Fire services, mountain rescue teams and survey firms need to see ground they cannot quickly reach on foot. They buy from a supplier of field equipment, which puts this aircraft into its own kits with its own batteries, camera and sensors. It wants a six-rotor reconnaissance drone that folds to ride in a vehicle, carries different loads from one day to the next, and can be mended by a two-person crew beside the road.

The camera must hold a steady picture and look straight down as well as ahead. Changing a battery or load must not disturb it. Landings are on grass and gravel, often by tired pilots.

The maker is a small builder of light unmanned machines. It has machining, sheet work, welding, plastics printing and forming, and assembly. Outside firms supply castings, forgings, mouldings, pressings, extrusions, composite stock, electronics, heat treatment and finishes.

| Need | Target or limit |
|---|---|
| Volume | 100 a year |
| Cost to make, without battery | 4,500 euros at most |
| Size class | 1,200 mm motor circle |
| Folded, standing | within 1,000 x 1,000 x 700 mm |
| Mass without battery | 10 kg at most |
| Load | 10 kg, including a 4 kg battery |
| Battery, supplied by the buyer | 44.4 V nominal, 50.4 V full; two packs of 195 x 75 x 57 mm |
| Hover power, battery only | 1,300 W |
| Short lift at full load | 1.5 times the weight |
| Camera, supplied by the buyer | 26 x 36 x 24 mm, 55 g |
| Camera's view | pan 130° each way; tilt from straight down to 20° up; level with the craft rolled 30°; 100°/s |
| Camera above the ground | 200 mm at least |
| Touchdown at full load | 3 g, or 0.5 m/s of sideways drift |
| Weather | -10 to 40 °C, light rain |
| In the field | load off without tools; an arm changed with hand tools |

# The design

**What the brief makes each rotor do**

I budget 8.5 kg for the craft. With 10 kg of load it weighs 18.5 kg, or 181 N, so each rotor hovers at 30 N. For control a single rotor may briefly reach about 105 N, and I size arms and joints for 130 N. A 3 g landing puts 181 x 3 / 4 = 136 N on each leg.

**The largest propeller that fits the circle**

Large discs save power. With the arms raised 8°, neighbouring rotor axes stand 597 mm apart at the blades. A 24-inch propeller is 610 mm across and would overlap its neighbour. A 23-inch one leaves 13 mm between tips.

Six such discs cover 1.6 m². Lifting 12.5 kg, the craft with its battery, takes 123^1.5 / √(2 x 1.2 x 1.6), about 690 W ideally. At an assumed 55 % overall efficiency that is 1.26 kW. Full load takes about 2.3 kW, or 51 A.

At full load each rotor needs roughly 1.1 N m at 2,800 rpm. A direct-drive 6215 outrunner gives 1.6 N m continuously and 3.9 at its peak, enough for about 105 N of thrust, so there is no gearbox to carry or maintain. Stator and magnet ring are bought; base and bell are turned. Two 698 bearings carry the rotor. Its 130 N compares with a static rating of about 0.9 kN.

The blades fold on pivots 23 mm from the axis. They are moulded in PA6-GF30, since 600 of each hand a year repay a tool. At the 130 N design load each carries 65 N at 0.17 m, or 11 N m near its root. A root 17 mm wide and 6 mm thick would see 108 MPa, close to the limit of moist glass-filled nylon. At 10 mm it sees 39, and the inner blade, which starts 9 mm thick, no more than about 65. Such thick nylon can hide voids, so the mould is gated at the root and the first blades are sawn open.

**Folding down, not up**

Folded upward, an arm reaches 511 mm beyond a pivot that stands 476 mm high. To come within the 1,000 mm square it must rise at least 46°, and its end then stands about 840 mm high against the 700 allowed. So the arms fold downward by 74°. The hub radius becomes 145 + 468 cos 66° + 98 sin 66° = 425 mm, or about 850 mm across. The end lamps hang 12 mm off the floor; a steeper fold would put them on it.

**One collar against 61 N m**

At 130 N the moment about the fold pin is 130 x 0.468 = 61 N m. A latch with play would let the rotor rock. Instead a collar threaded M39 x 1.5 pulls the arm socket's flange against the hinge bracket, and the pin only guides folding. Eight turns free it.

The bracket is milled from 6061-T6 and bolted between two hub plates 50 mm apart. Its screws are 0.49 m from the rotor, so each plate takes about 1.3 kN. Screws alone, with 0.2 mm of play each way, would let a rotor wander 6 mm, and two neighbours could use up 10 of the 13 mm between tips. Two dowels therefore aim each bracket.

Disc springs press phenolic brake bushes on the arm's lug with 1,300 N. At a friction coefficient of 0.27 and a 6.3 mm radius, two faces give 4.4 N m. A 1.04 kg arm with its centre 0.38 m out needs 3.9 N m, so it stays where it is put.

**Where carbon earns its price**

The arms are bought 30 x 26 mm carbon tube. At the socket's mouth 53 N m on 1,155 mm³ gives 46 MPa. Aluminium tube of that size would add about 0.57 kg over six arms, more than a third of the 1.5 kg between my budget and the mass limit.

The hub plates are 2 mm 6061-T6, laser-cut, with dowel holes reamed in the lower one. Carbon sheet would be some 40 % lighter, but the cost target is better spent on the tubes.

Cost also settles the hull. If a mould costs 20,000 euros, one year's output bears 200 euros each. Nylon powder printing needs no tool and makes housings, bosses and vents in one piece. The canopy has one simple shape, so it is vacuum-formed in ASA.

**Legs, rails and a load that slides out**

Four 15 mm carbon struts lean out to skids on a 466 mm track. Printed nylon tees clamp the tubes without drilling them. Each leg bracket is both a strut's socket and a hanger for the load rail.

The load could be strapped under the hull, but then every change means working between the legs. A 3 mm aluminium tray slides in two grooved rails instead. Two hand knobs lock it, and ball catches hold it once they are undone. The rails stand 134 mm apart: two packs on edge take 114 mm, while flat they would need 150. Under 100 N at mid-span the slotted tray sees about 22 MPa.

**A camera that ignores the tray**

Hung from the tray, the camera would come out with every battery. It hangs from two cross bars under the rails. Four damping balls of 0.5 N/mm under 0.25 kg give 14 Hz, well below the 38 Hz of the rotors at their lightest hover.

Three hollow-shaft motors turn pan, roll and tilt. Even with all 0.25 kg placed 55 mm out, reaching 120°/s in 0.1 s takes 0.016 N m; each gives 0.06. Pegs in curved tracks stop every axis 2° beyond its range, because the leads pass straight through the shafts.

**Two power wires across each fold**

Speed controllers in the hub would send three heavy phase wires over every joint. Mounted on the arm beside the motor, each needs two power wires and one signal lead, and its milled aluminium case lies in the downwash. The wires cross the fold in a braided sleeve and lie in a loose coil inside the tube.

Supply runs through a 180 A anti-spark inlet and a 150 A fuse to a round board with six sockets. With that fuse alone, a short in one arm would bring the craft down, so each socket has its own of 60 A, soldered just inside it. It carries a rotor's brief 105 N, which takes 51 / 6 x (105 / 30)^1.5, about 56 A. Once one has blown, the board is changed in the workshop. The flight controller holds the total to 120 A for 10 s. Since power rises with thrust to the 1.5, that lifts (120 / 51)^(2/3), or nearly 1.8 times the full weight.

**Building and mending**

Leg frames go on the lower plate first, then power board, brackets, upper plate and avionics. Hull, skids, rails, gimbal and tray follow. Arms are finished on the bench and hung next. Then the canopy closes the hub, and the satellite receiver goes on its mast beside it, overhanging the canopy's edge. To change an arm, the crew takes off the mast and the canopy, unplugs the arm, cuts its cable tie, opens the collar and draws one shoulder screw.

**Check against the brief**

- Volume: the processes suit 100 a year, and only blades and lamp lenses need injection moulds; the maker's hours are still to be added up.
- Cost: not costed; it must be summed against the 4,500 euros before release. Printed hull, sheet plates and six arms alike but for their blades serve it.
- Motor circle: met, 1,200 mm.
- Folded size: met, about 850 mm across and 592 mm high.
- Mass: to be tested. The budget is 8.5 kg, but the pieces as drawn add up to about 9.6.
- Load and battery: not met as drawn. The tray takes 100 N and both packs fit, but they fill most of it and leave little room for the other 6 kg. Tray and rails must grow at both ends, as far as the buyer's loads ask but, at the nose, clear of the camera's view 20° up, at some cost in weight.
- Hover power: not met as drawn. It is 1.26 kW at 8.5 kg, but about 1.4 kW, a miss, at 9.6. The limit allows 12.5 x (1.3 / 1.26)^(2/3) - 4, or just over 8.7 kg, so 0.9 kg must come off, plus whatever the longer tray adds, first from the hinge brackets and controller cases as far as their strength allows. That only just reaches the limit, so a hover test must confirm the assumed 55 %.
- Short lift: met by calculation, about 1.7 times even at the heavier mass, provided the buyer's packs give the 102 A that 1.5 times takes. He has yet to confirm it.
- Camera: module fits; pan 150°, tilt 90° down and 30° up, roll 40°, 120°/s; met. Braces and legs enter wide views, and with the nose raised the camera, facing ahead, cannot look straight down. For that the tilt range must grow past 90°; how wide a view must stay clear is a question for the buyer. Steadiness needs a flight test.
- Camera height: met, about 245 mm at its lowest swing.
- Touchdown: to be tested. The printed leg brackets are probably the weakest; their stress at 3 g, 144 N a leg at 9.6 kg, and at 0.5 m/s of drift must be calculated first.
- Weather: to be tested. Bearings are shielded and the speed controllers coated, but the hull is vented level with the power board, and the gimbal's controller board lies in the open; both need a coating too. Heat at 40 °C isn't worked out.
- Field work: two knobs free the load without tools, met; changing an arm with hand tools is to be tested. After a short in an arm, mending beside the road is not met: the new arm stays dead until the workshop has changed the power board. Its soldered fuses must give way to plug-in ones within the crew's reach.

Four more weak spots remain. Closed by hand, the collar cannot preload the joint against the full 61 N m, so it needs a spanner and a torque yet to be set, and its stiffness at peak thrust needs a test. The blades have margin by calculation only, to which the centrifugal pull must still be added, and a thrown one can maim, so a spin test with moist blades must prove them. The fold brake has only 0.5 N m in hand: if its friction, measured wet as well, is below 0.24, it needs stronger springs. And if an arm shorts, its own fuse must blow before the shared one or the packs' own protection opens, and before the flight controller loses its supply. A short on the bench, with full packs, must prove that, and a flight test that five rotors then land the craft at full load, even if it turns on the way down.

**A short tray and too much weight**

The model that follows still has both, and they hold back delivery. Until blades and fuses have passed their tests, it does not fly near anyone.

design.py (build123d, millimetres) builds the pieces and their assembly, and ends with product, the parts list, where each made piece names the folder of its shop programs. Its other words: bodies: what moves as one, the first standing still; joins: how the copies of a body hold; joints: a tree, each at 0 in the pose drawn; stops: copies that meet at the end of a range; followers: pushed along until they touch; cables: drawn only; order: each copy with the way it comes from, and how far; show: about six seconds of the product at work; carries: the load of its use; yearly: how many are made in a year; spec: the ratings, loads, sizes and flows of such a product; drives: what moves each axis; tools: tool points with their payload; balances: it walks, flies, swims or balances; tolerances: datums, sizes and fits that matter, by piece. Part 1 of 4:

FILE: design.py
"""Six-rotor folding reconnaissance drone, 1200 mm motor circle.

The pieces are drawn with the nose toward -y; the craft stands turned by HEADING, with its nose toward +x."""
import functools
import math

from build123d import *


# Layout. Hub heights count from the belly; "along" counts along an arm from the hub's axis.
ARMS = 6
HEADING = 90
BELLY_Z = 468
AXIS_Z = 8  # where the arms' axes meet
DIHEDRAL = 8
JOINT_ALONG = 165  # where the collar draws the arm's socket onto its bracket
MOTOR_ALONG = 612
ROTOR_ANGLES, BLADE_SAG = (88, 87, 91, 91, 87, 93), (2, 0, 0, 7, 4, 4)
FOLD = 74  # the craft stands on its skids with the lamps 12 above the floor
LEAD_IN = 0.5
CLEAR = {2.2: 2.5, 2.5: 2.9, 2.9: 3.3, 3: 3.4, 4: 4.5}  # clearance holes
PITCH = {2.5: 0.45, 3: 0.5, 4: 0.7, 5: 0.8}
PILOT = {2.2: 1.8, 2.9: 2.4}  # for thread-forming screws in nylon

PLATE_T = 2
PLATE_GAP = 50
DECK_Z = PLATE_GAP + 2 * PLATE_T
NOSE_FLAT = 16  # half width of the flat at nose and tail
PLATE_PLAN = (126, 30, 124, 94, 82)  # nose y, cheek x and y, side x, corner y
EAR_R, EAR_W = 131, 44
HATCH_R, BRIDGE_W = 76, 58  # access openings and the bridge between them
POST_D, POST_THREAD = 6, 9
LEAD_SLOT_Y, LEAD_SLOT, FUSE_HATCH = 57, (44, 8), 52  # the slot at the tail runs on over the fuse
TIE_R, TIE_BUNDLE, TIE_W, TIE_T, TIE_SLOT = 84, 8.6, 3.6, 1.2, (4.8, 2.4)  # each arm's wires are tied to the lower plate

# Hull: height, then its plan as for the plates
HULL_ROWS = [(-1, 136, 33, 131, 100, 87), (11, 145, 38, 138, 104, 91), (34, 149, 40, 141, 104, 93)]
HULL_WALL = 2
RIM_Z, LIP_Z, LIP_IN = 48, 56, 2.4
FACE_ALONG = 153  # end of the arm housings
HOUSING_END = (FACE_ALONG, 25, 31)  # along, half width, top
SIDE_HOUSING_ROOT, END_HOUSING_ROOT = (100, 31.5, 52), (115, 27.5, 31)
HOUSING_BEVEL, HOUSING_STEP = 8, (139, 17.5)  # from this radius on, a housing ends at this height and leaves the pivot free
HOUSING_RIM, SCREW_BAY = (104.3, 107.5, 1.2), (131, 14)  # on the side housings: from, to, height; from, width
HULL_SCREW_R, HULL_SCREW_Z, SHELL_HOLE = 142, 60, 4  # the holes in hull and canopy are wide, as these pieces stray
VENTS, VENT_PITCH, VENT_W, VENT_Z = 9, 6, 2.4, (3, 15)
INLET_Y, INLET_Z, INLET_SIZE = 148, 12, (28, 14)
INLET_L, INLET_SCREW_X, INLET_SCREW_Y, INLET_LUG = 19, 19, 134, (8, 3)
AERIAL_Y, AERIAL_Z, AERIAL_D, AERIAL_OUT, SMA_D, SMA_L = 77, 41.5, 9, 23, 6.35, 6  # 1/4-36 SMA bulkhead
WHIP_L, WHIP_D, WHIP_SLEEVE = 110, (7, 5.5), (10, 23)
BEACON_Y, BEACON_Z, BEACON_SIZE = 150, 37, (29, 18, 17)  # top width, bottom width, height

# Canopy: x, height on the middle section, and the radius with which it falls to nose and tail
CANOPY_CROWN, CANOPY_SPINE, SPINE_TAPER = (0, 108, 296), (42, 105, 296), 9  # the spine narrows by so much a side toward nose and tail
CANOPY_STEP, CANOPY_FLANK, CANOPY_SHOULDER = (51, 96, 280), (80, 89, 255), (110, 79, 225)
CANOPY_T, CANOPY_DRAFT, CANOPY_EDGE_R, CANOPY_FOOT = 1.7, 5, 4, RIM_Z + 0.3
SIDE_NOTCH, END_NOTCH = (32, 73), (28, 60)  # half width, top
NOTCH_R = (90, 150)
CANOPY_SCREW_Y, CANOPY_SCREW_Z = 70, 52.5
SEAL_D, SEAL_BORE, SEAL_T, SEAL_SQUEEZE = 7, 3, 1, 0.15  # rubber washers under the canopy's screws

# Satellite mast
MAST_X, MAST_Y = -121, 50
MAST_FOOT_D, MAST_FOOT_Z, MAST_SEAT_Z = 24, (-4, 44), 24
MAST_SPIGOT, MAST_D, MAST_TOP_D, MAST_BORE, MAST_DISC = 13.8, 18, 14, 7, 38
MAST_SCREW_Z, PUCK_Z = 35, 107
PUCK_D, PUCK_H = 63, 17

# Hinge bracket and arm socket; x counts from the joint faces
BRACKET_W, BRACKET_BACK_R = 40, 106
BRACKET_SCREW_R, BRACKET_SCREW_Y = (115, 126), 15
DOWEL_D, DOWEL_L, DOWEL_SEAT, DOWEL_HOLE = 3, 6, 2.99, 3.02  # two dowels aim each bracket, and so keep the propellers' tips apart
BRACKET_WINDOW = [(109, 7), (129, 7), (133, 46), (109, 46)]
BRACKET_POCKET, POCKET_CORNER = (111, 131, 21), 6.5  # from, to, width
BRACKET_BORE, CHIN_R, CHIN_Z = 27, EAR_R + 0.5, -3  # beyond the plate the bracket reaches down to back the fold's stop
# The collar is a union nut: it screws onto the bracket's nose, and its shoulder pulls the socket's flange against it
LOCK_THREAD, LOCK_PITCH, LOCK_TURNS, RELIEF_D, RELIEF_W = 39, 1.5, 8, 36.7, 2.5  # M39 x 1.5
LOCK_BORE, LOCK_RELIEF_D, LOCK_LEAD_IN = 34.2, 39.4, 1
LOCK_RING, RING_X, RING_GROOVE = 2, 7, (37.5, 2.65)  # a greased O-ring, squeezed 12 %, keeps the collar where it is left
PIVOT_X, PIVOT_Z, PIN_D, PIN_L, PIN_WELL = -21, -20, 6, 30, (14, 7)
BUSH_D, BUSH_L = 8, 10
LUG_W, LUG_R, LUG_TOP = 12, 8.5, -10.5
# Disc springs press two brake bushes on the lug with 1300 N: 4.4 N m of friction against the 3.9 N m of the arm's weight
BRAKE_W, BRAKE_T, BRAKE_D, BRAKE_L, BRAKE_SEAT = 17.4, 1.5, 9.96, 6, 10  # their square flanges lie on the fork's floor
FOLD_DISC_T, FOLD_DISC_FREE, FOLD_STACK, FOLD_WASHER = 0.7, 1, 2.95, (10, 5.3, 1)  # two nested pairs
SLOT_W, SLOT_BACK = LUG_W + 2 * BRAKE_T + 0.2, BRAKE_W / 2 + 0.1
FLANGE_D, FLANGE_T, SOCKET_D, SOCKET_L, SOCKET_FLOOR, SOCKET_WAY, WAY_BEVEL = 37, 4, 34, 38, 5, 18, 0.9
COLLAR_D, COLLAR_FROM, COLLAR_TO, COLLAR_NOSE = 44, FACE_ALONG + 1 - JOINT_ALONG, 32, (39, 6)
FLUTES, FLUTE_D, FLUTE_DEPTH, FLUTE_L = 24, 6, 0.6, 22
CROSS_PIN_X, CROSS_PIN_D, CROSS_PIN_HOLE, CROSS_PIN_L = 28.5, 3, 3.05, 3.6  # one in each wall, where the bonded tube is drilled through the socket

# Arm tube and motor mount; x counts from the motor's axis
TUBE_D, TUBE_WALL, TUBE_SEAT = 30, 2, 30.15  # ground carbon tube
TUBE_END, WIRE_HOLE_X, WIRE_HOLE = 26.5, -118, (24, 14)  # the arm's plug passes this slot
TUBE_L = MOTOR_ALONG + TUBE_END - JOINT_ALONG - SOCKET_FLOOR
MOUNT_FROM, MOUNT_TO, MOUNT_W, MOUNT_TOP, MOUNT_EDGE_R = -45, 35, 36, 19, 1
MOUNT_BORE, LAMP_SEAT_X, LAMP_SEAT_D = 27, 28, 30.2  # a land of the extruded bore stays as a stop for tube and lamp
MOUNT_SLOTS_X, MOUNT_SLOT_W, MOUNT_SLOT_Z = (15, -9, -33), 3.5, (-10, 7)
SET_SCREWS_X, SET_SCREW_D = (3, -21), 3
MOTOR_SCREW_X, MOTOR_SCREW_Y, MOUNT_THREAD = 5, 13.5, 7  # four M3 at 10 x 27
SPIGOT_D, SPIGOT_H = 22, 1.2

# Motor 6215; z counts from the mount's top. All inside the bell
BASE_D, BASE_FLOOR, SKIRT_H, SKIRT_T, WIRE_NOTCH = 69, 4, 9, 1.5, 11
TOWER_D, STATOR_SEAT, TOWER_FOOT_D, TOWER_H, TOWER_LIP_D = 42, 41.97, 44, 27.5, 16.5
SCREW_WELL_D, KEY_HOLE_D, LIGHTENING_D, LIGHTENING_R, LIGHTENING_ANGLES = 6, 7, 8, 15.5, (0, 35, 145, 180, 215, 325)
BEARING_BORE, BEARING_D, BEARING_W, BEARING_RING = 8, 19, 6, 11.5  # 698
BEARING_SEAT, SHAFT_D = 18.99, 7.99  # M7, and ground to g6
BEARINGS_Z, CLIP_Z, CLIP_GROOVE = (3, 19), 25, (20, 1.1)  # DIN 472 19 x 1
SPACER_L = BEARINGS_Z[1] - BEARINGS_Z[0] - BEARING_W
SPACER_BAND = 0.03  # plus or minus, on both spacers' length, so that the shaft's screw does not clamp through the balls
SHAFT_HEAD, SHAFT_FROM, SHAFT_TO, SHAFT_THREAD, UNDERCUT_D, UNDERCUT_W = (10.5, 2), BEARINGS_Z[0] + 0.3, 33, 10, 7.5, 1
SHAFT_WASHER = (12, 4.3, 1)
STATOR_D, STATOR_H, STATOR_Z, STATOR_YOKE, SLOTS, TOOTH_W = 62, 15, 12, 46, 24, 2.4
COIL_END, POLES, MAGNET_T, AIR_GAP = 3, 28, 2, 0.3
BELL_D, BELL_FROM, BELL_SEAM, BELL_TOP = 70, 9.5, 32, 36
RING_BORE = STATOR_D + 2 * (AIR_GAP + MAGNET_T)
CAP_SPIGOT_Z, CAP_BOSS_UNDER, CAP_UNDER = 28, 24, 33.5

# Folding propeller 23 x 8.8; z counts from the bell's top
BLADE_PIVOT, HUB_SCREW, HUB_W, HUB_T, HUB_WALL = 23, 8, 19, 5, 8
ROOT_W, ROOT_T, NECK_L, SLEEVE_D, SHIM_D, SHIM_T = 17, 10, 13, 6, 14, 0.5
NECK_RUN_OUT = (30, 13, 2.4)  # the root tapers into the aerofoil: to, width, thickness
DISC_D, DISC_BORE, DISC_T, DISC_FREE, DISC_FITTED = 12.5, 6.2, 0.35, 0.8, 0.55  # 135 N on each blade's washers
HUB_GAP = ROOT_T + 3 * SHIM_T + DISC_FITTED
HUB_PILOT_D, HUB_PILOT_H, HUB_PILOT_SEAT, HUB_PILOT_BORE = 10.97, 0.8, 11, 6.5  # centres the hub on the bell
PROP_CAP_T, CAP_BOSS_D, CAP_BOSS_H, CAP_BOSS_BEVEL = 3.5, 14, 6, 1
BOLT_HOLE, BOLT_RECESS, BOLT_SEAT, HUB_SCREW_RECESS, HUB_SCREW_SEAT = 4.1, 8.2, 3.3, 6.3, 1.7
BLADE_Z = HUB_T + SHIM_T + ROOT_T / 2
# from the pivot; leading edge y and z; trailing edge y and z; thickness; trailing edge's thickness
BLADE_ROWS = [(8, 7.8, 0, -7.8, 0, 9.2, 3), (18, 8.6, 0.3, -8.6, -0.5, 9.4, 2.8), (30, 11.5, 1.5, -11.5, -2.6, 9.2, 1.8),
              (46, 17, 3.4, -16.5, -6.6, 7.2, 1.1), (64, 22, 4.6, -22, -10, 5.8, 0.9), (84, 24, 5, -25.5, -11.2, 4.9, 0.9),
              (110, 22.5, 4.6, -23.5, -8.2, 4.2, 0.9), (150, 19, 3.8, -20.5, -4.6, 3.5, 0.9), (190, 15.5, 3, -18, -2.6, 2.7, 0.9),
              (225, 12.5, 2.4, -16, -1.7, 2.2, 0.9), (247, 9, 1.6, -14.5, -1.5, 1.9, 0.9), (260, 3.5, 0.6, -13.5, -1.6, 1.6, 0.9),
              (269, -3, -0.6, -12.5, -1.8, 1.3, 0.9)]
CAMBER = 0.03

# Speed controller; x counts from the motor's axis, z from the arm's
CASE_FROM, CASE_TO, CASE_W, CASE_Z, CASE_SHOULDER = -144, -36.5, 36, 21, 34
CROWN_FROM, CROWN_TO, CROWN_W, CROWN_TOP, CROWN_LEAN = -137, -46, 34, 42, 30
CROWN_STEP_X, CROWN_STEP = -98, 2
COOLING_GROOVES, COOLING_PITCH, COOLING_GROOVE = 7, 3, (1.5, 0.8)  # along the lower step
CASE_POCKETS = [(-135, -46, 32.4, 31), (-128, -54, 20, 37.5)]  # from, to, width, top
CASE_CORNER, CASE_EDGE_R, WIRE_WAY_TOP, CASE_SCREW_Z, CASE_RECESS = 3.5, 2, 28, 30, 6
CASE_SCREWS_IN, CASE_SCREWS_OUT = (-140.3, 12), (-40.8, MOTOR_SCREW_Y)
DRIVER_FROM, DRIVER_TO, DRIVER_W, DRIVER_Z, BOARD_T = -133, -50, 31, 27.4, 1.6
DRIVER_PEGS = [(x, y) for x in (-129.5, -53.5) for y in (-12, 12)]
PHASE_SOCKET, LAMP_SOCKET, SOCKET_H = (-76, -62, 16), (-104, -98, 7.4), 6  # under the board: from, to, width
SADDLE_Z, SADDLE_FLOOR = 12, 17
STRAP_W, STRAP_T, STRAP_EAR, STRAP_SCREW_Y, STRAP_EAR_Z = 8, 2, 23.5, 20, (6.5, 11)

# Lamp; z counts from the mount's end
LENS_D, LENS_H, LENS_WALL, LENS_RIBS, LENS_RIB_D = 31, 8, 2, 12, 33
LAMP_BOARD_D = 29.6
LENS_SPIGOT = MOUNT_TO - LAMP_SEAT_X - BOARD_T

# Landing gear; lengths along a strut count from the skid's axis
TRACK, LEG_Y, SPLAY = 466, 48, 19.5
STRUT_D, BRACE_D, SKID_D, LEG_WALL, SEAT_PLAY = 15, 12, 16, 1.5, 0.1  # carbon tubes
STRUT_FROM, STRUT_TO, STRUT_BOLT, LEG_SOCKET_FROM, LEG_SOCKET_D = 15, 472, 448, 432, 20
SKID_L, FOOT_D, FOOT_BORE, FOOT_L = 430, 30, 15, 82
SKID_Z, BRACE_Z = FOOT_D / 2, 219
BRACE_X = TRACK / 2 - (BRACE_Z - SKID_Z) * math.tan(math.radians(SPLAY))
TEE_WALL, TEE_L, TEE_SLIT, TEE_EAR_D, TEE_EAR_T, TEE_WAIST = 2.2, 36, 1.2, 9, 9, 15
SKID_TEE_H, SKID_TEE_EAR, SKID_TEE_BOLT = 33, 12.5, 11.5
BRACE_TEE_L, BRACE_TEE_EAR, BRACE_TEE_BOLT, BRACE_SEAT = 34, 11, 11.5, 15
BRACE_L = round(2 * (BRACE_X - BRACE_SEAT), 1)
LEG_FLANGE_T, LEG_SCREW_X, LEG_SCREW_Y = 5, (60, 84), 23
LEG_PILOT, PILOT_D, PILOT_BORE = (sum(LEG_SCREW_X) / 2, LEG_SCREW_Y), 14, 11  # the gimbal's plugs pass this bore
HANGER_W, CHEEK_T, STAY_W, STAY_Z = 32, 6, 12, (399, 407)  # the stay props the hanger on the strut
LEG_SOCKET_PLAY, LEG_SLIT_L = 0.3, 30  # the strut's bolt draws the slit shut
LEAD_CLIP_X, LEAD_CLIP_Z, LEAD_CLIP = 81.5, (385, 391), (2.6, 5.4, 2.1)  # open clip for the gimbal's leads: room and throat

# Battery tray
TRAY_W, TRAY_L, TRAY_T, TRAY_Z = 144, 212, 3, 364.5
TRAY_COLUMNS, TRAY_ROWS, TRAY_PITCH, TRAY_SLOT = 5, 4, (19.5, 47), (4.5, 24)
STRAP_SLOTS_X, STRAP_SLOTS_Y, STRAP_SLOT = (-46, 0, 46), (88, 98), (22, 4)
TRAY_HOLES, TRAY_EAR = [(61, 54, 8), (31, 31, 7)], 5  # the ears at the tail stop the tray on the rails' ends
RAIL_X, RAIL_W, RAIL_L, RAIL_Z, GROOVE = 67, 12, 204, (-6.5, 8), (5.3, 3.3)
RAIL_SCREW_Y, RAIL_SCREW_Z = 11.5, 4.5
KNOB_Y, KNOB_D, KNOB_H, KNOB_STEM = 88, 16, 6, (9, 16.5)
KNOB_SCREW, KNOB_THREAD, KNOB_NECK, KNOB_RELIEF, KNOB_TURNS = 5, 11, 3.8, 1.5, 4
KNOB_NOTCH, KNOB_TIP = 3, 0.5  # the knobs' cone points wedge in V notches, with their shoulders clear of the rails
CATCH_NOTCH = 1.1  # two ball plungers keep the unlocked tray in
BALL_PLUNGER_D, BALL_PLUNGER_L, BALL_PLUNGER_NOSE, BALL_PLUNGER_S, BALL_PLUNGER_SLOT, BALL_PLUNGER_DEEP = 5, 12, 3, 0.9, 0.8, 0.9
BAR_W, BAR_T, BAR_THREAD = 12, 3, 7  # two bars tie the rails together and carry the gimbal

# Gimbal; it counts from the camera's centre
CAMERA_Y, CAMERA_Z, BALL_X = -14, 282.5, 3  # the ball sits off the pan axis to balance the tilt motor
BALL_R, BALL_WALL, BALL_FLAT, BALL_SEAM, LID_BOSS = 31.5, 2, 22, 19, (23, 31)
WINDOW_Y, WINDOW_D, WINDOW_T, BEZEL_D = -28, 18, 1.2, 27
MODULE = (26, 36, 24)
MODULE_SCREW_Z, LID_SCREW_Y = 15.5, 7
DRIVE_D, DRIVE_H, DRIVE_BORE, DRIVE_SCREW, HEAD_ROOM = 27, 13, 6, 8, (5.4, 2)
CUP_D, PAN_CUP_D, PAN_ARM_W, YOKE_W, ARM_T, CUP_FLOOR = 31, 36, 26, 20, 5, 4
BALL_ROOM, YOKE_ROOM = 33, 29  # pan arm and yoke are solid up to what the ball and the rolling yoke sweep
ROLL_Y, PAN_Z = 38, 39
PAN_RANGE, ROLL_RANGE, TILT_RANGE = (-150, 150), (-40, 40), (-30, 90)
# On each axis a peg meets the ends of a curved track just beyond the range, so that the leads cannot be wound up
PEG_R, PEG_ARC, PEG_H, PEG_PLAY, OVERRUN = (14, 15.5), 15, 3, 0.5, 2
PAN_PEG, ROLL_PEG, TILT_PEG = 115, 90, 120  # degrees round each motor
GROOVE_W, GROOVE_DEPTH, TERMINAL_R = 5.4, 1.6, 9  # for the leads, and where they reach a motor
GIMBAL_PLATE_Z, GIMBAL_PLATE_T, DAMPER_XY, DAMPER_D, DAMPER_H, STANDOFF_H = 44, 3, 31, 14, 15, 12
DAMPER_WALL = 0.8

POWER_BOARD_D, POWER_BOARD_T, POWER_BOARD_Z = 100, 2, 8
POWER_SCREW_R, POWER_SCREW_ANGLES, PLUG_R = 44, (30, 150, 210, 330), 40
ARM_FUSE, ARM_FUSE_R = (11, 7, 5), 30  # one for each arm's socket
BATTERY_PADS, PAD_HOLE, AUX_PLUGS = [(-7, 16), (7, 16)], 5.3, [(0, -44.5), (-6, -36), (5.5, -36)]
CONTROLLER, CONTROLLER_PAD, CONTROLLER_SOCKETS = (44, 82, 16), 4, 7
VIDEO_LINK, VIDEO_Y = (60, 42, 16), -96
FUSE, FUSE_AT, FUSE_SCREW_Y, FUSE_THREAD = (18, 48, 12), (BATTERY_PADS[0][0], 75), 15, 7

SIN, COS = math.sin(math.radians(DIHEDRAL)), math.cos(math.radians(DIHEDRAL))
UP, DOWN = (Align.CENTER, Align.CENTER, Align.MIN), (Align.CENTER, Align.CENTER, Align.MAX)
BOTH = (1, -1)
X, Y, Z = Vector(1, 0, 0), Vector(0, 1, 0), Vector(0, 0, 1)


def facing(point, way=Z):
    """The place of a screw or hole at point, with its head toward way."""
    return Plane(origin=point, z_dir=way).location


def in_hub(along, up):
    """Radius and hub height of a point given along and above an arm's axis."""
    return along * COS - up * SIN, AXIS_Z + along * SIN + up * COS


# Where the fasteners sit
CRAFT = Rot(0, 0, HEADING)
BELLY = Pos(0, 0, BELLY_Z)
HUB = CRAFT * BELLY
SPOKES = [Rot(0, 0, 360 / ARMS * k) for k in range(ARMS)]
RAISED = Pos(0, 0, AXIS_Z) * Rot(0, -DIHEDRAL, 0)
JOINT_R, JOINT_Z = in_hub(JOINT_ALONG, 0)
BRACKET_HOLES = [(r, s * BRACKET_SCREW_Y) for r in BRACKET_SCREW_R for s in BOTH]
DOWELS = [(sum(BRACKET_SCREW_R) / 2, s * BRACKET_SCREW_Y) for s in BOTH]
PLATE_HOLES, PLATE_DOWELS = ([tuple((spoke * Pos(at)).position)[:2] for spoke in SPOKES for at in places] for places in (BRACKET_HOLES, DOWELS))
CORNERS = [(sx, sy) for sy in BOTH for sx in BOTH]
LEG_BOLTS, POSTS = ([(sx * x, sy * LEG_Y + s * LEG_SCREW_Y) for sx, sy in CORNERS for s in BOTH] for x in LEG_SCREW_X)
POWER_HOLES = [tuple(X.rotate(Axis.Z, angle) * POWER_SCREW_R)[:2] for angle in POWER_SCREW_ANGLES]
CANOPY_SCREW_X = HULL_ROWS[-1][4] - (CANOPY_SCREW_Z - RIM_Z) * math.tan(math.radians(CANOPY_DRAFT))
CANOPY_SCREWS = [facing((sx * CANOPY_SCREW_X, sy * CANOPY_SCREW_Y, CANOPY_SCREW_Z), (X * sx).rotate(Axis.Y, -sx * CANOPY_DRAFT)) for sx, sy in CORNERS]
FUSE_HOLES = [(FUSE_AT[0], FUSE_AT[1] + s * FUSE_SCREW_Y) for s in BOTH]
INLET_SCREWS = [facing((s * INLET_SCREW_X, INLET_SCREW_Y, INLET_Z - INLET_LUG[1]), -Z) for s in BOTH]
AERIALS = [Plane((s * HULL_ROWS[-1][4], AERIAL_Y, AERIAL_Z), x_dir=-Z, z_dir=X * s).location for s in BOTH]
MAST_SCREW = facing((MAST_X - MAST_FOOT_D / 2 + 0.4, MAST_Y, MAST_SCREW_Z), -X)
SET_SCREWS = [facing((x, s * MOUNT_W / 2, 0), Y * s) for x in SET_SCREWS_X for s in BOTH]
MOTOR_HOLES = [(sx * MOTOR_SCREW_X, sy * MOTOR_SCREW_Y) for sx, sy in CORNERS]
LIGHTENING_HOLES = [tuple(X.rotate(Axis.Z, angle) * LIGHTENING_R)[:2] for angle in LIGHTENING_ANGLES]
INNER_CASE_SCREWS, OUTER_CASE_SCREWS = ([Pos(x, s * y, CASE_SCREW_Z) for s in BOTH] for x, y in (CASE_SCREWS_IN, CASE_SCREWS_OUT))
STRAP_SCREWS = [facing((CASE_FROM + STRAP_W / 2, s * STRAP_SCREW_Y, STRAP_EAR_Z[0]), -Z) for s in BOTH]
STRUT = Pos(TRACK / 2, 0, SKID_Z) * Rot(0, -SPLAY, 0)
STRUT_SCREW = STRUT * facing((0, LEG_SOCKET_D / 2, STRUT_BOLT), Y)
RAIL_MID = TRAY_Z + TRAY_T / 2
RAIL_SCREWS = [facing((RAIL_X + RAIL_W + CHEEK_T, s * RAIL_SCREW_Y, RAIL_MID + RAIL_SCREW_Z), X) for s in BOTH]
BAR_X, BAR_Z = RAIL_X + (GROOVE[0] + RAIL_W) / 2, RAIL_MID + RAIL_Z[0] - BAR_T
SKID_TEE_EARS = [facing((TEE_EAR_T / 2, s * SKID_TEE_EAR, SKID_TEE_H - TEE_EAR_D / 2), X) for s in BOTH]
SKID_TEE_WAIST = facing((TEE_WAIST / 2, 0, SKID_TEE_BOLT), X)
BRACE_TEE_EARS = [Pos(TEE_EAR_D / 2 - BRACE_TEE_L, s * BRACE_TEE_EAR, TEE_EAR_T / 2) for s in BOTH]
BRACE_TEE_WAIST = facing((-BRACE_TEE_BOLT, TEE_WAIST / 2, 0), Y)
DAMPERS = [(sx * DAMPER_XY, sy * DAMPER_XY) for sx, sy in CORNERS]
# Each gimbal motor stands on its base, with z toward its bell, its screws on x and its terminals on y
PAN_DRIVE = Plane((0, 0, PAN_Z + DRIVE_H), x_dir=-X, z_dir=-Z).location
ROLL_DRIVE = Plane((0, ROLL_Y + DRIVE_H, 0), x_dir=X, z_dir=-Y).location
ROLL_BELL = ROLL_DRIVE * Rot(0, 0, 90)
TILT_ON_BALL = Plane((-BALL_FLAT - DRIVE_H, 0, 0), x_dir=-Z, z_dir=X).location
TILT_DRIVE = Pos(BALL_X, 0, 0) * TILT_ON_BALL
BASE_SCREWS = [facing((s * DRIVE_SCREW, 0, -CUP_FLOOR), -Z) for s in BOTH]
BELL_SCREWS = [Pos(s * DRIVE_SCREW, 0, DRIVE_H + ARM_T - HEAD_ROOM[1]) for s in BOTH]
MODULE_SCREWS = [facing((2 - MODULE[0] / 2, 0, s * MODULE_SCREW_Z), X) for s in BOTH]
LID_SCREWS = [facing((MODULE[0] / 2 + ARM_T, s * LID_SCREW_Y, 0), X) for s in BOTH]


# Features that many pieces share
def turned(profile, axis=Axis.Z, mode=Mode.ADD):
    """Revolves corners (radius, place along the axis) about Z or X."""
    corners = [(r, 0, s) if axis == Axis.Z else (s, 0, r) for r, s in profile]
    revolve(Face(Wire.make_polygon(corners)), axis, mode=mode)


def rods(places, d, length, mode=Mode.ADD):
    with Locations(*places):
        Cylinder(d / 2, length, align=DOWN, mode=mode)


def holes(places, d, depth):
    rods(places, d, depth, Mode.SUBTRACT)


def recesses(places, d, height):
    """Room for a screw's head, above its place."""
    with Locations(*places):
        Cylinder(d / 2, height, align=UP, mode=Mode.SUBTRACT)


def drilled_depth(d, thread):
    return thread + 3 * PITCH[d]


def blind_threads(places, d, thread):
    core, depth = d - PITCH[d], drilled_depth(d, thread)
    holes(places, d, thread)
    holes(places, core, depth)
    with Locations(*[place * Pos(0, 0, -depth) for place in places]):
        Cone(0, core / 2, 0.3 * core, align=DOWN, mode=Mode.SUBTRACT)


def block(x, y, z, mode=Mode.ADD):
    """A box between two values on each axis."""
    with Locations((sum(x) / 2, sum(y) / 2, sum(z) / 2)):
        Box(abs(x[1] - x[0]), abs(y[1] - y[0]), abs(z[1] - z[0]), mode=mode)


def across(width):
    return -width / 2, width / 2


def tube(d, bore, length):
    with BuildPart() as piece:
        Cylinder(d / 2, length, align=UP)
        Hole(bore / 2)
    return piece.part


def plan(row, inset=0.0, corner=14):
    """The twelve-sided outline of hull, canopy and plates."""
    nose, cheek_x, cheek_y, side, corner_y = row
    half = [(NOSE_FLAT, -nose), (cheek_x, -cheek_y), (side, -corner_y), (side, corner_y), (cheek_x, cheek_y), (NOSE_FLAT, nose)]
    with BuildSketch() as outline:
        Polygon(*half, *[(-x, -y) for x, y in half], align=None)
        if inset:
            offset(amount=-inset, kind=Kind.INTERSECTION)
        fillet(outline.vertices(), corner - inset)
    return outline.face()


# Hub
def hub_plate_outline():
    with BuildSketch() as outline:
        add(plan(PLATE_PLAN))
        with PolarLocations(EAR_R - 25, ARMS):
            RectangleRounded(50, EAR_W, 3)
        with Locations(*PLATE_HOLES, *POSTS):
            Circle(CLEAR[3] / 2, mode=Mode.SUBTRACT)
    return outline.sketch


def lower_plate_blank():
    with BuildPart() as plate:
        with BuildSketch():
            add(hub_plate_outline())
            with Locations(*LEG_BOLTS, *FUSE_HOLES):
                Circle(CLEAR[3] / 2, mode=Mode.SUBTRACT)
            with Locations(*[(sx * LEG_PILOT[0], sy * LEG_Y + sx * LEG_PILOT[1]) for sx, sy in CORNERS]):
                Circle(PILOT_D / 2 + 0.25, mode=Mode.SUBTRACT)
            with Locations(*POWER_HOLES):
                Circle(STANDOFF_SHANK / 2, mode=Mode.SUBTRACT)
            with PolarLocations(TIE_R, ARMS), GridLocations(0, TIE_BUNDLE + TIE_SLOT[1], 1, 2):
                RectangleRounded(*TIE_SLOT, 0.5, mode=Mode.SUBTRACT)
        extrude(amount=PLATE_T)
    return plate.part


def make_lower_plate():
    with BuildPart() as plate:
        add(lower_plate_blank())
        holes([Pos(*at, PLATE_T) for at in PLATE_DOWELS], DOWEL_HOLE, PLATE_T)
    return plate.part


def make_upper_plate():
    with BuildPart() as plate:
        with BuildSketch() as hatches:
            RegularPolygon(HATCH_R, ARMS)
            Rectangle(BRIDGE_W, 3 * HATCH_R, mode=Mode.SUBTRACT)
            fillet(hatches.vertices(), 5)
            with Locations((0, -LEAD_SLOT_Y)):
                SlotOverall(*LEAD_SLOT)
            with Locations((0, LEAD_SLOT_Y + (FUSE_HATCH - LEAD_SLOT[1]) / 2)):
                RectangleRounded(LEAD_SLOT[0], FUSE_HATCH, LEAD_SLOT[1] / 2)
        extrude(hub_plate_outline(), PLATE_T)
        extrude(hatches.sketch, PLATE_T, mode=Mode.SUBTRACT)
    return plate.part


def make_post():
    with BuildPart() as post:
        Cylinder(POST_D / 2, PLATE_GAP, align=UP)
        blind_threads([Pos(0, 0, PLATE_GAP), facing((0, 0, 0), -Z)], 3, POST_THREAD)
    return post.part


def housing(root, wall=0.0):
    """The bevelled cover of one hinge bracket, about the arm's axis."""
    with BuildPart() as cover:
        for along, half, top in (root, HOUSING_END):
            half, top, bevel = half - wall, top - wall, HOUSING_BEVEL - 0.6 * wall
            side = [(half, -50), (half, top - bevel), (half - bevel, top)]
            with BuildSketch(Plane.YZ.offset(along - wall)):
                Polygon(*side, *[(-y, z) for y, z in side[::-1]], align=None)
        loft()
    return cover.part


def housing_rim():
    """The raised rim where a side housing leaves the canopy."""
    start, end, height = HOUSING_RIM
    with BuildPart() as rim:
        add(RAISED * housing(SIDE_HOUSING_ROOT, -height))
        block((start, end), across(100), (0, 100), Mode.INTERSECT)
    return rim.part


def beacon_outline(grow=0.0):
    top, bottom, height = BEACON_SIZE
    with BuildSketch() as outline:
        Polygon((-bottom / 2, -height / 2), (bottom / 2, -height / 2), (top / 2, height / 2), (-top / 2, height / 2), align=None)
        fillet(outline.vertices(), 2)
        if grow:
            offset(amount=grow)
    return outline.sketch


def make_hull():
    rim, bottom = HULL_ROWS[-1][1:], HULL_ROWS[0][0]
    lean = (LIP_Z - RIM_Z) * math.tan(math.radians(CANOPY_DRAFT))
    lip_bore = LIP_IN + lean + HULL_WALL
    chin, chin_room = ([Pos(0, 0, row[0]) * plan(row[1:], inset) for row in HULL_ROWS] for inset in (0, HULL_WALL))
    roots = [END_HOUSING_ROOT if k % 3 else SIDE_HOUSING_ROOT for k in range(ARMS)]
    tail, (bay_r, bay_w), (lug_w, lug_t) = Plane((0, BEACON_Y, BEACON_Z), x_dir=-X, z_dir=Y), SCREW_BAY, INLET_LUG
    with BuildPart() as inlet_bosses:
        loft(chin, ruled=True)
        block(across(2 * INLET_SCREW_X + lug_w + 2), (INLET_Y - INLET_L, INLET_Y), (INLET_Z, INLET_Z + 12), Mode.INTERSECT)
        block(across(INLET_SIZE[0] + 0.4), (0, INLET_Y), (0, RIM_Z), Mode.SUBTRACT)
    with BuildPart() as hull:
        loft(chin, ruled=True)
        extrude(chin[-1], RIM_Z - HULL_ROWS[-1][0])
        extrude(Pos(0, 0, RIM_Z) * plan(rim, LIP_IN), LIP_Z - RIM_Z, taper=CANOPY_DRAFT)
        add([spoke * RAISED * housing(root) for spoke, root in zip(SPOKES, roots)])
        add([spoke * housing_rim() for spoke in SPOKES[::3]])
        split(bisect_by=Plane.XY.offset(bottom))
        # foot of the satellite mast
        rods([Pos(MAST_X, MAST_Y, MAST_FOOT_Z[1])], MAST_FOOT_D, MAST_FOOT_Z[1] - MAST_FOOT_Z[0])
        fillet(hull.edges(Select.LAST).filter_by(GeomType.CIRCLE).filter_by_position(Axis.Z, MAST_FOOT_Z[0], MAST_FOOT_Z[0]), 6)
        block((MAST_X, 5 - rim[3]), (MAST_Y - 7, MAST_Y + 7), (MAST_FOOT_Z[0] + 4, MAST_FOOT_Z[1] - 2))
        loft(chin_room, ruled=True, mode=Mode.SUBTRACT)
        extrude(chin_room[-1], RIM_Z - HULL_WALL - HULL_ROWS[-1][0], mode=Mode.SUBTRACT)
        extrude(Pos(0, 0, RIM_Z - HULL_WALL) * plan(rim, lip_bore), 40, mode=Mode.SUBTRACT)
        add([spoke * RAISED * housing(root, HULL_WALL) for spoke, root in zip(SPOKES, roots)], mode=Mode.SUBTRACT)
        block((1 - rim[3], 2 * HULL_WALL - rim[3]), (MAST_Y - 17, MAST_Y + 17), (HULL_ROWS[1][0], RIM_Z - 1))  # the wall is doubled behind the mast
        holes([Pos(MAST_X, MAST_Y, MAST_FOOT_Z[1])], MAST_SPIGOT + 0.4, MAST_FOOT_Z[1] - MAST_SEAT_Z)
        holes([Pos(MAST_X, MAST_Y, MAST_SEAT_Z)], MAST_BORE + 2, 16)
        block((MAST_X, 10 - rim[3]), (MAST_Y - 3.5, MAST_Y + 3.5), (MAST_SEAT_Z - 16, MAST_SEAT_Z - 4), Mode.SUBTRACT)
        holes([MAST_SCREW], CLEAR[3], 6)
        recesses([MAST_SCREW], 7, 3)
        # room for the plates' ears; each housing's mouth, its step over the pivot, and its seat on the bracket
        with Locations((0, 0, DECK_Z + 0.3)), PolarLocations(EAR_R - 20, ARMS):
            Box(40.6, EAR_W + 0.6, DECK_Z + 5, align=DOWN, mode=Mode.SUBTRACT)
        with Locations((0, 0, DECK_Z - PLATE_T + 0.3)), PolarLocations(HULL_SCREW_R + 8, ARMS):
            Box(26, BRACKET_W + 0.6, DECK_Z + 5, align=DOWN, mode=Mode.SUBTRACT)
        with Locations((0, 0, HOUSING_STEP[1])), PolarLocations(HOUSING_STEP[0], ARMS):
            Box(30, 2 * HOUSING_END[1] + 8, 30, align=(Align.MIN, Align.CENTER, Align.MAX), mode=Mode.SUBTRACT)
        for grow, z, height, mode in ((HULL_WALL, HULL_SCREW_Z - HULL_WALL, 2 * HULL_WALL, Mode.ADD), (0, HULL_SCREW_Z, 10, Mode.SUBTRACT)):
            with BuildSketch(Plane.XY.offset(z)), PolarLocations(bay_r - grow, 2):  # a bay round the screw of each side housing
                RectangleRounded(10 if grow else 30, bay_w + 2 * grow, 3, align=(Align.MIN, Align.CENTER))
            extrude(amount=height, mode=mode)
        seats = [spoke * Pos(HULL_SCREW_R, 0, HULL_SCREW_Z) for spoke in SPOKES]
        rods(seats, 9, HULL_SCREW_Z - DECK_Z + PLATE_T)
        holes(seats, SHELL_HOLE, 10)
        recesses(seats, 7, 8)
        # bosses for the canopy's screws
        rods([place * Pos(0, 0, -CANOPY_T) for place in CANOPY_SCREWS], 7, 7)
        holes(CANOPY_SCREWS, PILOT[2.9], 10)
        holes(AERIALS, SMA_D + 0.35, HULL_WALL)
        # vents in the chin
        with Locations(*[((i - VENTS // 2) * VENT_PITCH, -rim[0] + 5, sum(VENT_Z) / 2) for i in range(VENTS)]):
            Box(VENT_W, 26, VENT_Z[1] - VENT_Z[0], mode=Mode.SUBTRACT)
        # seat for the battery inlet, open below so that the hull lifts off it, and seat for the status lamp
        add(inlet_bosses.part)
        with BuildSketch(Plane.XZ.offset(-INLET_Y - 2)):
            with Locations((0, INLET_Z + INLET_SIZE[1] / 2 + 0.2)):
                RectangleRounded(INLET_SIZE[0] + 0.4, 40, 5, align=(Align.CENTER, Align.MAX))
        extrude(amount=INLET_L, mode=Mode.SUBTRACT)
        for end, top in ((INLET_Y, INLET_Z - INLET_SIZE[1] / 2), (INLET_SCREW_Y + lug_w / 2 + 0.3, INLET_Z)):
            block(across(2 * INLET_SCREW_X + lug_w + 0.6), (INLET_Y - INLET_L, end), (bottom, top), Mode.SUBTRACT)
        holes(INLET_SCREWS, PILOT[2.9], lug_t + 10)
        extrude(tail.offset(-1) * beacon_outline(2), -7)
        extrude(tail.offset(-6) * beacon_outline(0.2), 8, mode=Mode.SUBTRACT)
        holes([tail.location], 6, 10)
    return hull.part


def canopy_section(y, sink):
    """The roof across the canopy at y, with the spine and its two steps."""
    def at(point, side):
        x, z, radius = point
        x -= (0.4 * sink + SPINE_TAPER * (y / HULL_ROWS[-1][1]) ** 2) * (point in (CANOPY_SPINE, CANOPY_STEP))
        return side * x, z - sink * math.hypot(1, y / radius / 2) - y * y / (2 * radius)
    with BuildSketch(Plane.XZ.offset(-y)) as section:
        with BuildLine():
            ThreePointArc(at(CANOPY_SPINE, 1), at(CANOPY_CROWN, 1), at(CANOPY_SPINE, -1))
            for s in BOTH:
                Line(at(CANOPY_SPINE, s), at(CANOPY_STEP, s))
                ThreePointArc(at(CANOPY_STEP, s), at(CANOPY_FLANK, s), at(CANOPY_SHOULDER, s))
                Polyline(at(CANOPY_SHOULDER, s), (s * CANOPY_SHOULDER[0], 0), (0, 0))
        make_face()
        for point, radius in ((CANOPY_SPINE, 5 - sink), (CANOPY_STEP, 3 + sink)):
            fillet([v for v in section.vertices() if abs(abs(v.X) - at(point, 1)[0]) < 0.01], radius)
    return section.sketch.face()


@functools.cache
def canopy_body(sink=0.0, foot=CANOPY_FOOT):
    """The canopy as a solid, from foot up; sink gives its inside."""
    rim, slope, top = HULL_ROWS[-1][1:], math.tan(math.radians(CANOPY_DRAFT)), CANOPY_CROWN[1] + 5
    with BuildPart() as body:
        extrude(Pos(0, 0, foot) * plan(rim, sink + (foot - RIM_Z) * slope), top - foot, taper=CANOPY_DRAFT)
        loft([canopy_section(y, sink) for y in (-rim[0] - 5, 0, rim[0] + 5)], mode=Mode.INTERSECT)
        roof = [face for face in body.faces() if face.normal_at().Z > 0.4]
        skirt = [face for face in body.faces() if abs(face.normal_at().Z) < 0.2]
        fillet([e for face in skirt for e in face.edges() if any(e in top_face.edges() for top_face in roof)], CANOPY_EDGE_R - sink)
    return body.part


CANOPY_NOTCHES = [END_NOTCH if k % 3 else SIDE_NOTCH for k in range(ARMS)]


def make_canopy():
    with BuildPart() as canopy:
        add(canopy_body())
        add(canopy_body(CANOPY_T, RIM_Z - 1), mode=Mode.SUBTRACT)
        for spoke, (half, top) in zip(SPOKES, CANOPY_NOTCHES):
            side = [(half, 0), (half, top - HOUSING_BEVEL), (half - HOUSING_BEVEL, top)]
            with BuildSketch(Plane(spoke * Plane.YZ.offset(NOTCH_R[0]).location)):
                Polygon(*side, *[(-y, z) for y, z in side[::-1]], align=None)
            extrude(amount=NOTCH_R[1] - NOTCH_R[0], dir=(spoke * Pos(X)).position, mode=Mode.SUBTRACT)
        holes([place * Pos(0, 0, 1) for place in CANOPY_SCREWS], SHELL_HOLE, 4)
    return canopy.part


MAST_SHOULDER, MAST_H = MAST_FOOT_Z[1] - MAST_SEAT_Z, PUCK_Z - MAST_SEAT_Z
MAST_PROFILE = [(MAST_SPIGOT / 2 - LEAD_IN, 0.5), (MAST_SPIGOT / 2, 0.5 + LEAD_IN), (MAST_SPIGOT / 2, MAST_SHOULDER), (MAST_D / 2, MAST_SHOULDER),
                (MAST_D / 2, MAST_SHOULDER + 14), (MAST_TOP_D / 2, MAST_SHOULDER + 34), (MAST_TOP_D / 2, MAST_H - 6),
                (MAST_TOP_D / 2 + 3, MAST_H - 3), (MAST_DISC / 2, MAST_H - 2), (MAST_DISC / 2, MAST_H)]
MAST_THREAD = facing((-MAST_SPIGOT / 2, 0, MAST_SCREW_Z - MAST_SEAT_Z), -X)


def make_mast():
    with BuildPart() as mast:
        turned([(MAST_BORE / 2, 0.5), *MAST_PROFILE, (MAST_BORE / 2, MAST_H)])
        holes([MAST_THREAD], 3, MAST_SPIGOT / 2)
    return mast.part


# Folding joint
TILTED = Rot(0, -DIHEDRAL, 0)
NOSE_L = JOINT_ALONG - FACE_ALONG
NOSE_PROFILE = [(LOCK_THREAD / 2 - LOCK_LEAD_IN, 0), (LOCK_THREAD / 2, -LOCK_LEAD_IN), (LOCK_THREAD / 2, RELIEF_W - NOSE_L), (RELIEF_D / 2, RELIEF_W - NOSE_L), (RELIEF_D / 2, -NOSE_L)]
BRACKET = Pos(-JOINT_R, 0, -JOINT_Z)  # from hub to bracket coordinates
BRACKET_BOTTOM, BRACKET_TOP, BRACKET_CHIN = PLATE_T - JOINT_Z, PLATE_T + PLATE_GAP - JOINT_Z, CHIN_Z - JOINT_Z
PIN_ENDS = [facing((PIVOT_X, s * BRACKET_W / 2, PIVOT_Z), Y * s) for s in BOTH]
POCKET_DEPTH, HULL_THREAD = 13, 9


def bracket_outline(front):
    """The bracket from the side, up to a face square to the arm at front."""
    with BuildSketch() as outline:
        Polygon((BRACKET_BACK_R - JOINT_R, BRACKET_TOP), (BRACKET_BACK_R - JOINT_R, BRACKET_CHIN), *[((front - z * SIN) / COS, z) for z in (BRACKET_CHIN, BRACKET_TOP)], align=None)
    return outline.sketch


def bracket_window():
    with BuildSketch() as window:
        Polygon(*[(r - JOINT_R, z - JOINT_Z) for r, z in BRACKET_WINDOW], align=None)
        fillet(window.vertices(), POCKET_CORNER)
    return window.sketch


def make_hinge_bracket():
    """Upright as in the hub; the origin is the middle of the nose's end."""
    with BuildPart() as nose:
        turned([(0, 0), *NOSE_PROFILE, (0, -NOSE_L)], Axis.X)
    with BuildPart() as bracket:
        with BuildSketch(Plane.XZ):
            add(bracket_outline(-NOSE_L))
            add(bracket_window(), mode=Mode.SUBTRACT)
        extrude(amount=BRACKET_W / 2, both=True)
        block((BRACKET_BACK_R - JOINT_R, CHIN_R - JOINT_R), across(BRACKET_W), (BRACKET_CHIN, BRACKET_BOTTOM), Mode.SUBTRACT)
        add(TILTED * nose.part)
        holes([TILTED * facing((0, 0, 0), X)], BRACKET_BORE, 70)
        with Locations(TILTED * facing((0, 0, 0), X)):
            Cone(BRACKET_BORE / 2, BRACKET_BORE / 2 + WAY_BEVEL, WAY_BEVEL, align=DOWN, mode=Mode.SUBTRACT)
        with BuildSketch(Plane.XY.offset(BRACKET_TOP)):
            with Locations((sum(BRACKET_POCKET[:2]) / 2 - JOINT_R, 0)):
                RectangleRounded(BRACKET_POCKET[1] - BRACKET_POCKET[0], BRACKET_POCKET[2], POCKET_CORNER)
        extrude(amount=-POCKET_DEPTH, mode=Mode.SUBTRACT)
        # the fork; its floor keys the brake bushes and stops the folded arm
        with Locations(TILTED * Pos(PIVOT_X - SLOT_BACK, 0, 0)):
            Box(40, SLOT_W, 40, align=(Align.MIN, Align.CENTER, Align.MAX), mode=Mode.SUBTRACT)
        holes([TILTED * PIN_ENDS[0]], BRAKE_SEAT, BRACKET_W)
        holes([TILTED * end for end in PIN_ENDS], *PIN_WELL)
        holes([BRACKET * facing((*at, z), way) for at in BRACKET_HOLES for z, way in ((PLATE_T, -Z), (PLATE_T + PLATE_GAP, Z))], 3, 12)
        holes([BRACKET * facing((*at, PLATE_T), -Z) for at in DOWELS], DOWEL_SEAT, 12)
        blind_threads([BRACKET * Pos(HULL_SCREW_R, 0, PLATE_T + PLATE_GAP)], 3, HULL_THREAD)
    return bracket.part


def make_brake_bush():
    """The face that brakes lies on z = 0."""
    with BuildPart() as bush:
        Box(BRAKE_W, BRAKE_W, BRAKE_T, align=UP)
        Cylinder(BRAKE_D / 2, BRAKE_T + BRAKE_L, align=UP)
        chamfer(bush.faces().sort_by(Axis.Z)[-1].edges(), 0.3)
        Hole(PIN_D / 2 + 0.05)
    return bush.part


LUG_FRONT = PIVOT_X + LUG_R


def lug_outline():
    """The socket's lug from the side. Its toe lies flat on the fork's floor once the arm is folded."""
    pivot, sole = Vector(PIVOT_X, PIVOT_Z), (-X).rotate(Axis.Z, FOLD)
    forward = sole.rotate(Axis.Z, 90)
    heel, shoulder = pivot + sole * LUG_R, pivot + Y.rotate(Axis.Z, 20) * LUG_R
    toe = pivot + sole * SLOT_BACK + forward * 3
    with BuildSketch() as outline:
        with BuildLine():
            Polyline(heel, toe, toe + forward * ((LUG_FRONT - toe.X) / forward.X), (LUG_FRONT, -FLANGE_D / 2), (0, -FLANGE_D / 2), (0, LUG_TOP),
                     shoulder + X.rotate(Axis.Z, 20) * ((LUG_TOP - shoulder.Y) / math.sin(math.radians(20))), shoulder)
            ThreePointArc(shoulder, pivot - X * LUG_R, heel)
        make_face()
    return outline.sketch


SOCKET_PROFILE = [(FLANGE_D / 2, 0), (FLANGE_D / 2, FLANGE_T), (SOCKET_D / 2, FLANGE_T), (SOCKET_D / 2, SOCKET_L - LOCK_LEAD_IN), (SOCKET_D / 2 - LEAD_IN, SOCKET_L)]

SOCKET_BORE = [(TUBE_SEAT / 2 + LEAD_IN, SOCKET_L), (TUBE_SEAT / 2, SOCKET_L - LEAD_IN), (TUBE_SEAT / 2, SOCKET_FLOOR),
               (SOCKET_WAY / 2 + WAY_BEVEL, SOCKET_FLOOR), (SOCKET_WAY / 2, SOCKET_FLOOR - WAY_BEVEL)]
CROSS_PINS = [facing((CROSS_PIN_X, s * SOCKET_D / 2, 0), Y * s) for s in BOTH]


def make_arm_socket():
    with BuildPart() as socket:
        extrude(Plane.XZ * lug_outline(), LUG_W / 2, both=True)
        turned([(FLANGE_D / 2, LUG_FRONT), (FLANGE_D, LUG_FRONT), (FLANGE_D, 0), (FLANGE_D / 2, 0)], Axis.X, Mode.SUBTRACT)  # the collar turns here
        turned([*SOCKET_PROFILE, *SOCKET_BORE, (SOCKET_WAY / 2, WAY_BEVEL), (SOCKET_WAY / 2 + WAY_BEVEL, 0)], Axis.X)
        holes([facing((PIVOT_X, LUG_W / 2, PIVOT_Z), Y)], BUSH_D, LUG_W)
        holes(CROSS_PINS, CROSS_PIN_HOLE, CROSS_PIN_L)
    return socket.part


FLUTE_R = COLLAR_D / 2 + FLUTE_D / 2 - FLUTE_DEPTH


def make_lock_collar():
    """Eight turns take it off the bracket's nose; it stays on the socket's barrel."""
    (nose_d, nose_l), (groove_d, groove_w), bore = COLLAR_NOSE, RING_GROOVE, LOCK_BORE / 2
    with BuildPart() as collar:
        turned([(LOCK_THREAD / 2, COLLAR_FROM), (COLLAR_D / 2 - LEAD_IN, COLLAR_FROM), (COLLAR_D / 2, COLLAR_FROM + LEAD_IN),
                (COLLAR_D / 2, COLLAR_TO - nose_l), (nose_d / 2, COLLAR_TO), (bore, COLLAR_TO),
                (bore, RING_X + groove_w), (groove_d / 2, RING_X + groove_w), (groove_d / 2, RING_X), (bore, RING_X),
                (bore, FLANGE_T), (LOCK_RELIEF_D / 2, FLANGE_T), (LOCK_RELIEF_D / 2, 0), (LOCK_THREAD / 2, 0)])
        with Locations((0, 0, COLLAR_TO - nose_l - FLUTE_L)), PolarLocations(FLUTE_R, FLUTES):
            Cylinder(FLUTE_D / 2, FLUTE_L + nose_l, align=UP, mode=Mode.SUBTRACT)
    return collar.part


def make_cross_pin():
    with BuildPart() as pin:
        Cylinder(CROSS_PIN_D / 2, CROSS_PIN_L, align=DOWN)
    return pin.part


def make_arm_tube():
    """The origin lies under the motor."""
    with BuildPart() as arm:
        turned([(TUBE_D / 2 - TUBE_WALL, TUBE_END - TUBE_L), (TUBE_D / 2, TUBE_END - TUBE_L), (TUBE_D / 2, TUBE_END), (TUBE_D / 2 - TUBE_WALL, TUBE_END)], Axis.X)
        holes([Pos(JOINT_ALONG - MOTOR_ALONG, 0, 0) * place for place in CROSS_PINS], CROSS_PIN_HOLE, 6)
        holes(SET_SCREWS, SET_SCREW_D + 0.2, 6)
        with BuildSketch(), Locations((WIRE_HOLE_X, 0)):
            SlotOverall(*WIRE_HOLE)
        extrude(amount=TUBE_D, mode=Mode.SUBTRACT)
    return arm.part


# Motor pod
def mount_section():
    with BuildSketch() as section:
        Circle(MOUNT_W / 2)
        Rectangle(MOUNT_W, MOUNT_TOP, align=(Align.CENTER, Align.MIN))
        fillet(section.vertices().group_by(Axis.Y)[-1], MOUNT_EDGE_R)
        Circle(MOUNT_BORE / 2, mode=Mode.SUBTRACT)
    return section.sketch


MOUNT_THREADS = [*MOTOR_HOLES, *[(CASE_SCREWS_OUT[0], s * CASE_SCREWS_OUT[1]) for s in BOTH]]
MOUNT_SLOT_FLOOR, SPIGOT_SEAT = 10, (SPIGOT_D + 0.05, SPIGOT_H + 0.3)
MOUNT_SEATS = [[(TUBE_SEAT / 2 + LOCK_LEAD_IN, MOUNT_FROM), (TUBE_SEAT / 2, MOUNT_FROM + LOCK_LEAD_IN), (TUBE_SEAT / 2, TUBE_END)],
               [(LAMP_SEAT_D / 2 + 0.2, MOUNT_TO), (LAMP_SEAT_D / 2, MOUNT_TO - 0.2), (LAMP_SEAT_D / 2, LAMP_SEAT_X)]]


def make_motor_mount():
    with BuildPart() as mount:
        extrude(Plane.YZ.offset(MOUNT_FROM) * mount_section(), MOUNT_TO - MOUNT_FROM)
        for seat in MOUNT_SEATS:
            turned([(0, seat[0][1]), *seat, (0, seat[-1][1])], Axis.X, Mode.SUBTRACT)
        holes([Pos(0, 0, MOUNT_TOP)], *SPIGOT_SEAT)
        blind_threads([Pos(*at, MOUNT_TOP) for at in MOUNT_THREADS], 3, MOUNT_THREAD)
        holes(SET_SCREWS, SET_SCREW_D, 5)
        for s in BOTH:
            with BuildSketch(Plane.XZ.offset(s * MOUNT_SLOT_FLOOR)):
                with Locations(*[(x, sum(MOUNT_SLOT_Z) / 2) for x in MOUNT_SLOTS_X]):
                    SlotOverall(MOUNT_SLOT_Z[1] - MOUNT_SLOT_Z[0], MOUNT_SLOT_W, rotation=90)
            extrude(amount=s * MOUNT_W / 2, mode=Mode.SUBTRACT)
    return mount.part


def make_motor_base():
    """With the propeller off, a key reaches the four screws through the bell and down wells inside the stator."""
    seat, tower, skirt = BEARING_SEAT / 2, STATOR_SEAT / 2, BASE_D / 2 - SKIRT_T
    groove_d, groove_w = CLIP_GROOVE
    with BuildPart() as base:
        turned([(TOWER_LIP_D / 2, -SPIGOT_H), (SPIGOT_D / 2 - 0.3, -SPIGOT_H), (SPIGOT_D / 2, 0.3 - SPIGOT_H), (SPIGOT_D / 2, 0), (BASE_D / 2, 0),
                (BASE_D / 2, SKIRT_H), (skirt, SKIRT_H), (skirt, BASE_FLOOR), (TOWER_FOOT_D / 2, BASE_FLOOR), (TOWER_FOOT_D / 2, STATOR_Z),
                (tower, STATOR_Z), (tower, TOWER_H - LEAD_IN), (tower - LEAD_IN, TOWER_H), (seat + LEAD_IN, TOWER_H), (seat, TOWER_H - LEAD_IN),
                (seat, CLIP_Z + groove_w), (groove_d / 2, CLIP_Z + groove_w), (groove_d / 2, CLIP_Z), (seat, CLIP_Z),
                (seat, BEARINGS_Z[0]), (TOWER_LIP_D / 2, BEARINGS_Z[0])])
        holes([Pos(*at, BASE_FLOOR) for at in MOTOR_HOLES], CLEAR[3], BASE_FLOOR)
        recesses([Pos(*at, BASE_FLOOR) for at in MOTOR_HOLES], SCREW_WELL_D, TOWER_H)
        recesses([Pos(*at, BASE_FLOOR) for at in LIGHTENING_HOLES], LIGHTENING_D, TOWER_H)
        block((-BASE_D, 2 - skirt), across(WIRE_NOTCH), (BASE_FLOOR, SKIRT_H), Mode.SUBTRACT)
    return base.part


def make_motor_shaft():
    """Pressed into the bell, it runs through the upper bearing before the magnets reach the stator."""
    head_d, head_h = SHAFT_HEAD
    with BuildPart() as shaft:
        turned([(0, SHAFT_FROM), (SHAFT_D / 2 - LEAD_IN, SHAFT_FROM), (SHAFT_D / 2, SHAFT_FROM + LEAD_IN), (SHAFT_D / 2, SHAFT_TO),
                (head_d / 2, SHAFT_TO), (head_d / 2, SHAFT_TO + head_h), (0, SHAFT_TO + head_h)])
        with BuildSketch(Plane.XZ):  # run-out for the grinding wheel
            with Locations((UNDERCUT_D / 2, SHAFT_TO - UNDERCUT_W)):
                SlotOverall(head_d / 2, UNDERCUT_W, align=Align.MIN)
        revolve(axis=Axis.Z, mode=Mode.SUBTRACT)
        blind_threads([facing((0, 0, SHAFT_FROM), -Z)], 4, SHAFT_THREAD)
    return shaft.part


INNER_SPACER, OUTER_SPACER, BLADE_SLEEVE = (11, BEARING_BORE + 0.1, SPACER_L), (BEARING_D - 0.1, TOWER_LIP_D, SPACER_L), (SLEEVE_D - 0.05, 4.1, HUB_GAP)


def make_inner_spacer():
    return tube(*INNER_SPACER)


def make_outer_spacer():
    return tube(*OUTER_SPACER)


def make_blade_sleeve():
    return tube(*BLADE_SLEEVE)


# Ring and shaft are pressed on with retaining compound; the ring is still 0.03 tight at -20 C
CAP_SPIGOT_D, CAP_BORE, CAP_HUB_D, CAP_RIM, CAP_BEVEL = RING_BORE + 0.06, SHAFT_D - 0.03, 11, 2, 1.2
CAP_SEATS = [(HUB_PILOT_SEAT / 2 + 0.3, BELL_TOP), (HUB_PILOT_SEAT / 2, BELL_TOP - 0.3), (HUB_PILOT_SEAT / 2, SHAFT_TO),
             (CAP_BORE / 2 + 0.3, SHAFT_TO), (CAP_BORE / 2, SHAFT_TO - 0.3)]
KEY_HOLES = [(y, x) for x, y in MOTOR_HOLES]  # under the propeller's hub


def make_bell_cap():
    """The finished bell is balanced with putty inside its rim, which is not drawn"""
    spigot, boss = CAP_SPIGOT_D / 2, CAP_BOSS_UNDER / 2
    with BuildPart() as cap:
        turned([(CAP_BORE / 2, CLIP_Z), (CAP_HUB_D / 2, CLIP_Z), (CAP_HUB_D / 2, CAP_SPIGOT_Z), (boss, CAP_SPIGOT_Z), (boss, CAP_UNDER), (spigot - CAP_RIM, CAP_UNDER),
                (spigot - CAP_RIM, CAP_SPIGOT_Z), (spigot - LEAD_IN, CAP_SPIGOT_Z), (spigot, CAP_SPIGOT_Z + LEAD_IN), (spigot, BELL_SEAM),
                (BELL_D / 2 - LEAD_IN, BELL_SEAM), (BELL_D / 2, BELL_SEAM + LEAD_IN), (BELL_D / 2, BELL_TOP - CAP_BEVEL), (BELL_D / 2 - CAP_BEVEL, BELL_TOP), *CAP_SEATS])
        holes([Pos(s * HUB_SCREW, 0, BELL_TOP) for s in BOTH], 3, BELL_TOP - CAP_SPIGOT_Z)
        holes([Pos(*at, BELL_TOP) for at in KEY_HOLES], KEY_HOLE_D, BELL_TOP - CAP_SPIGOT_Z)
    return cap.part
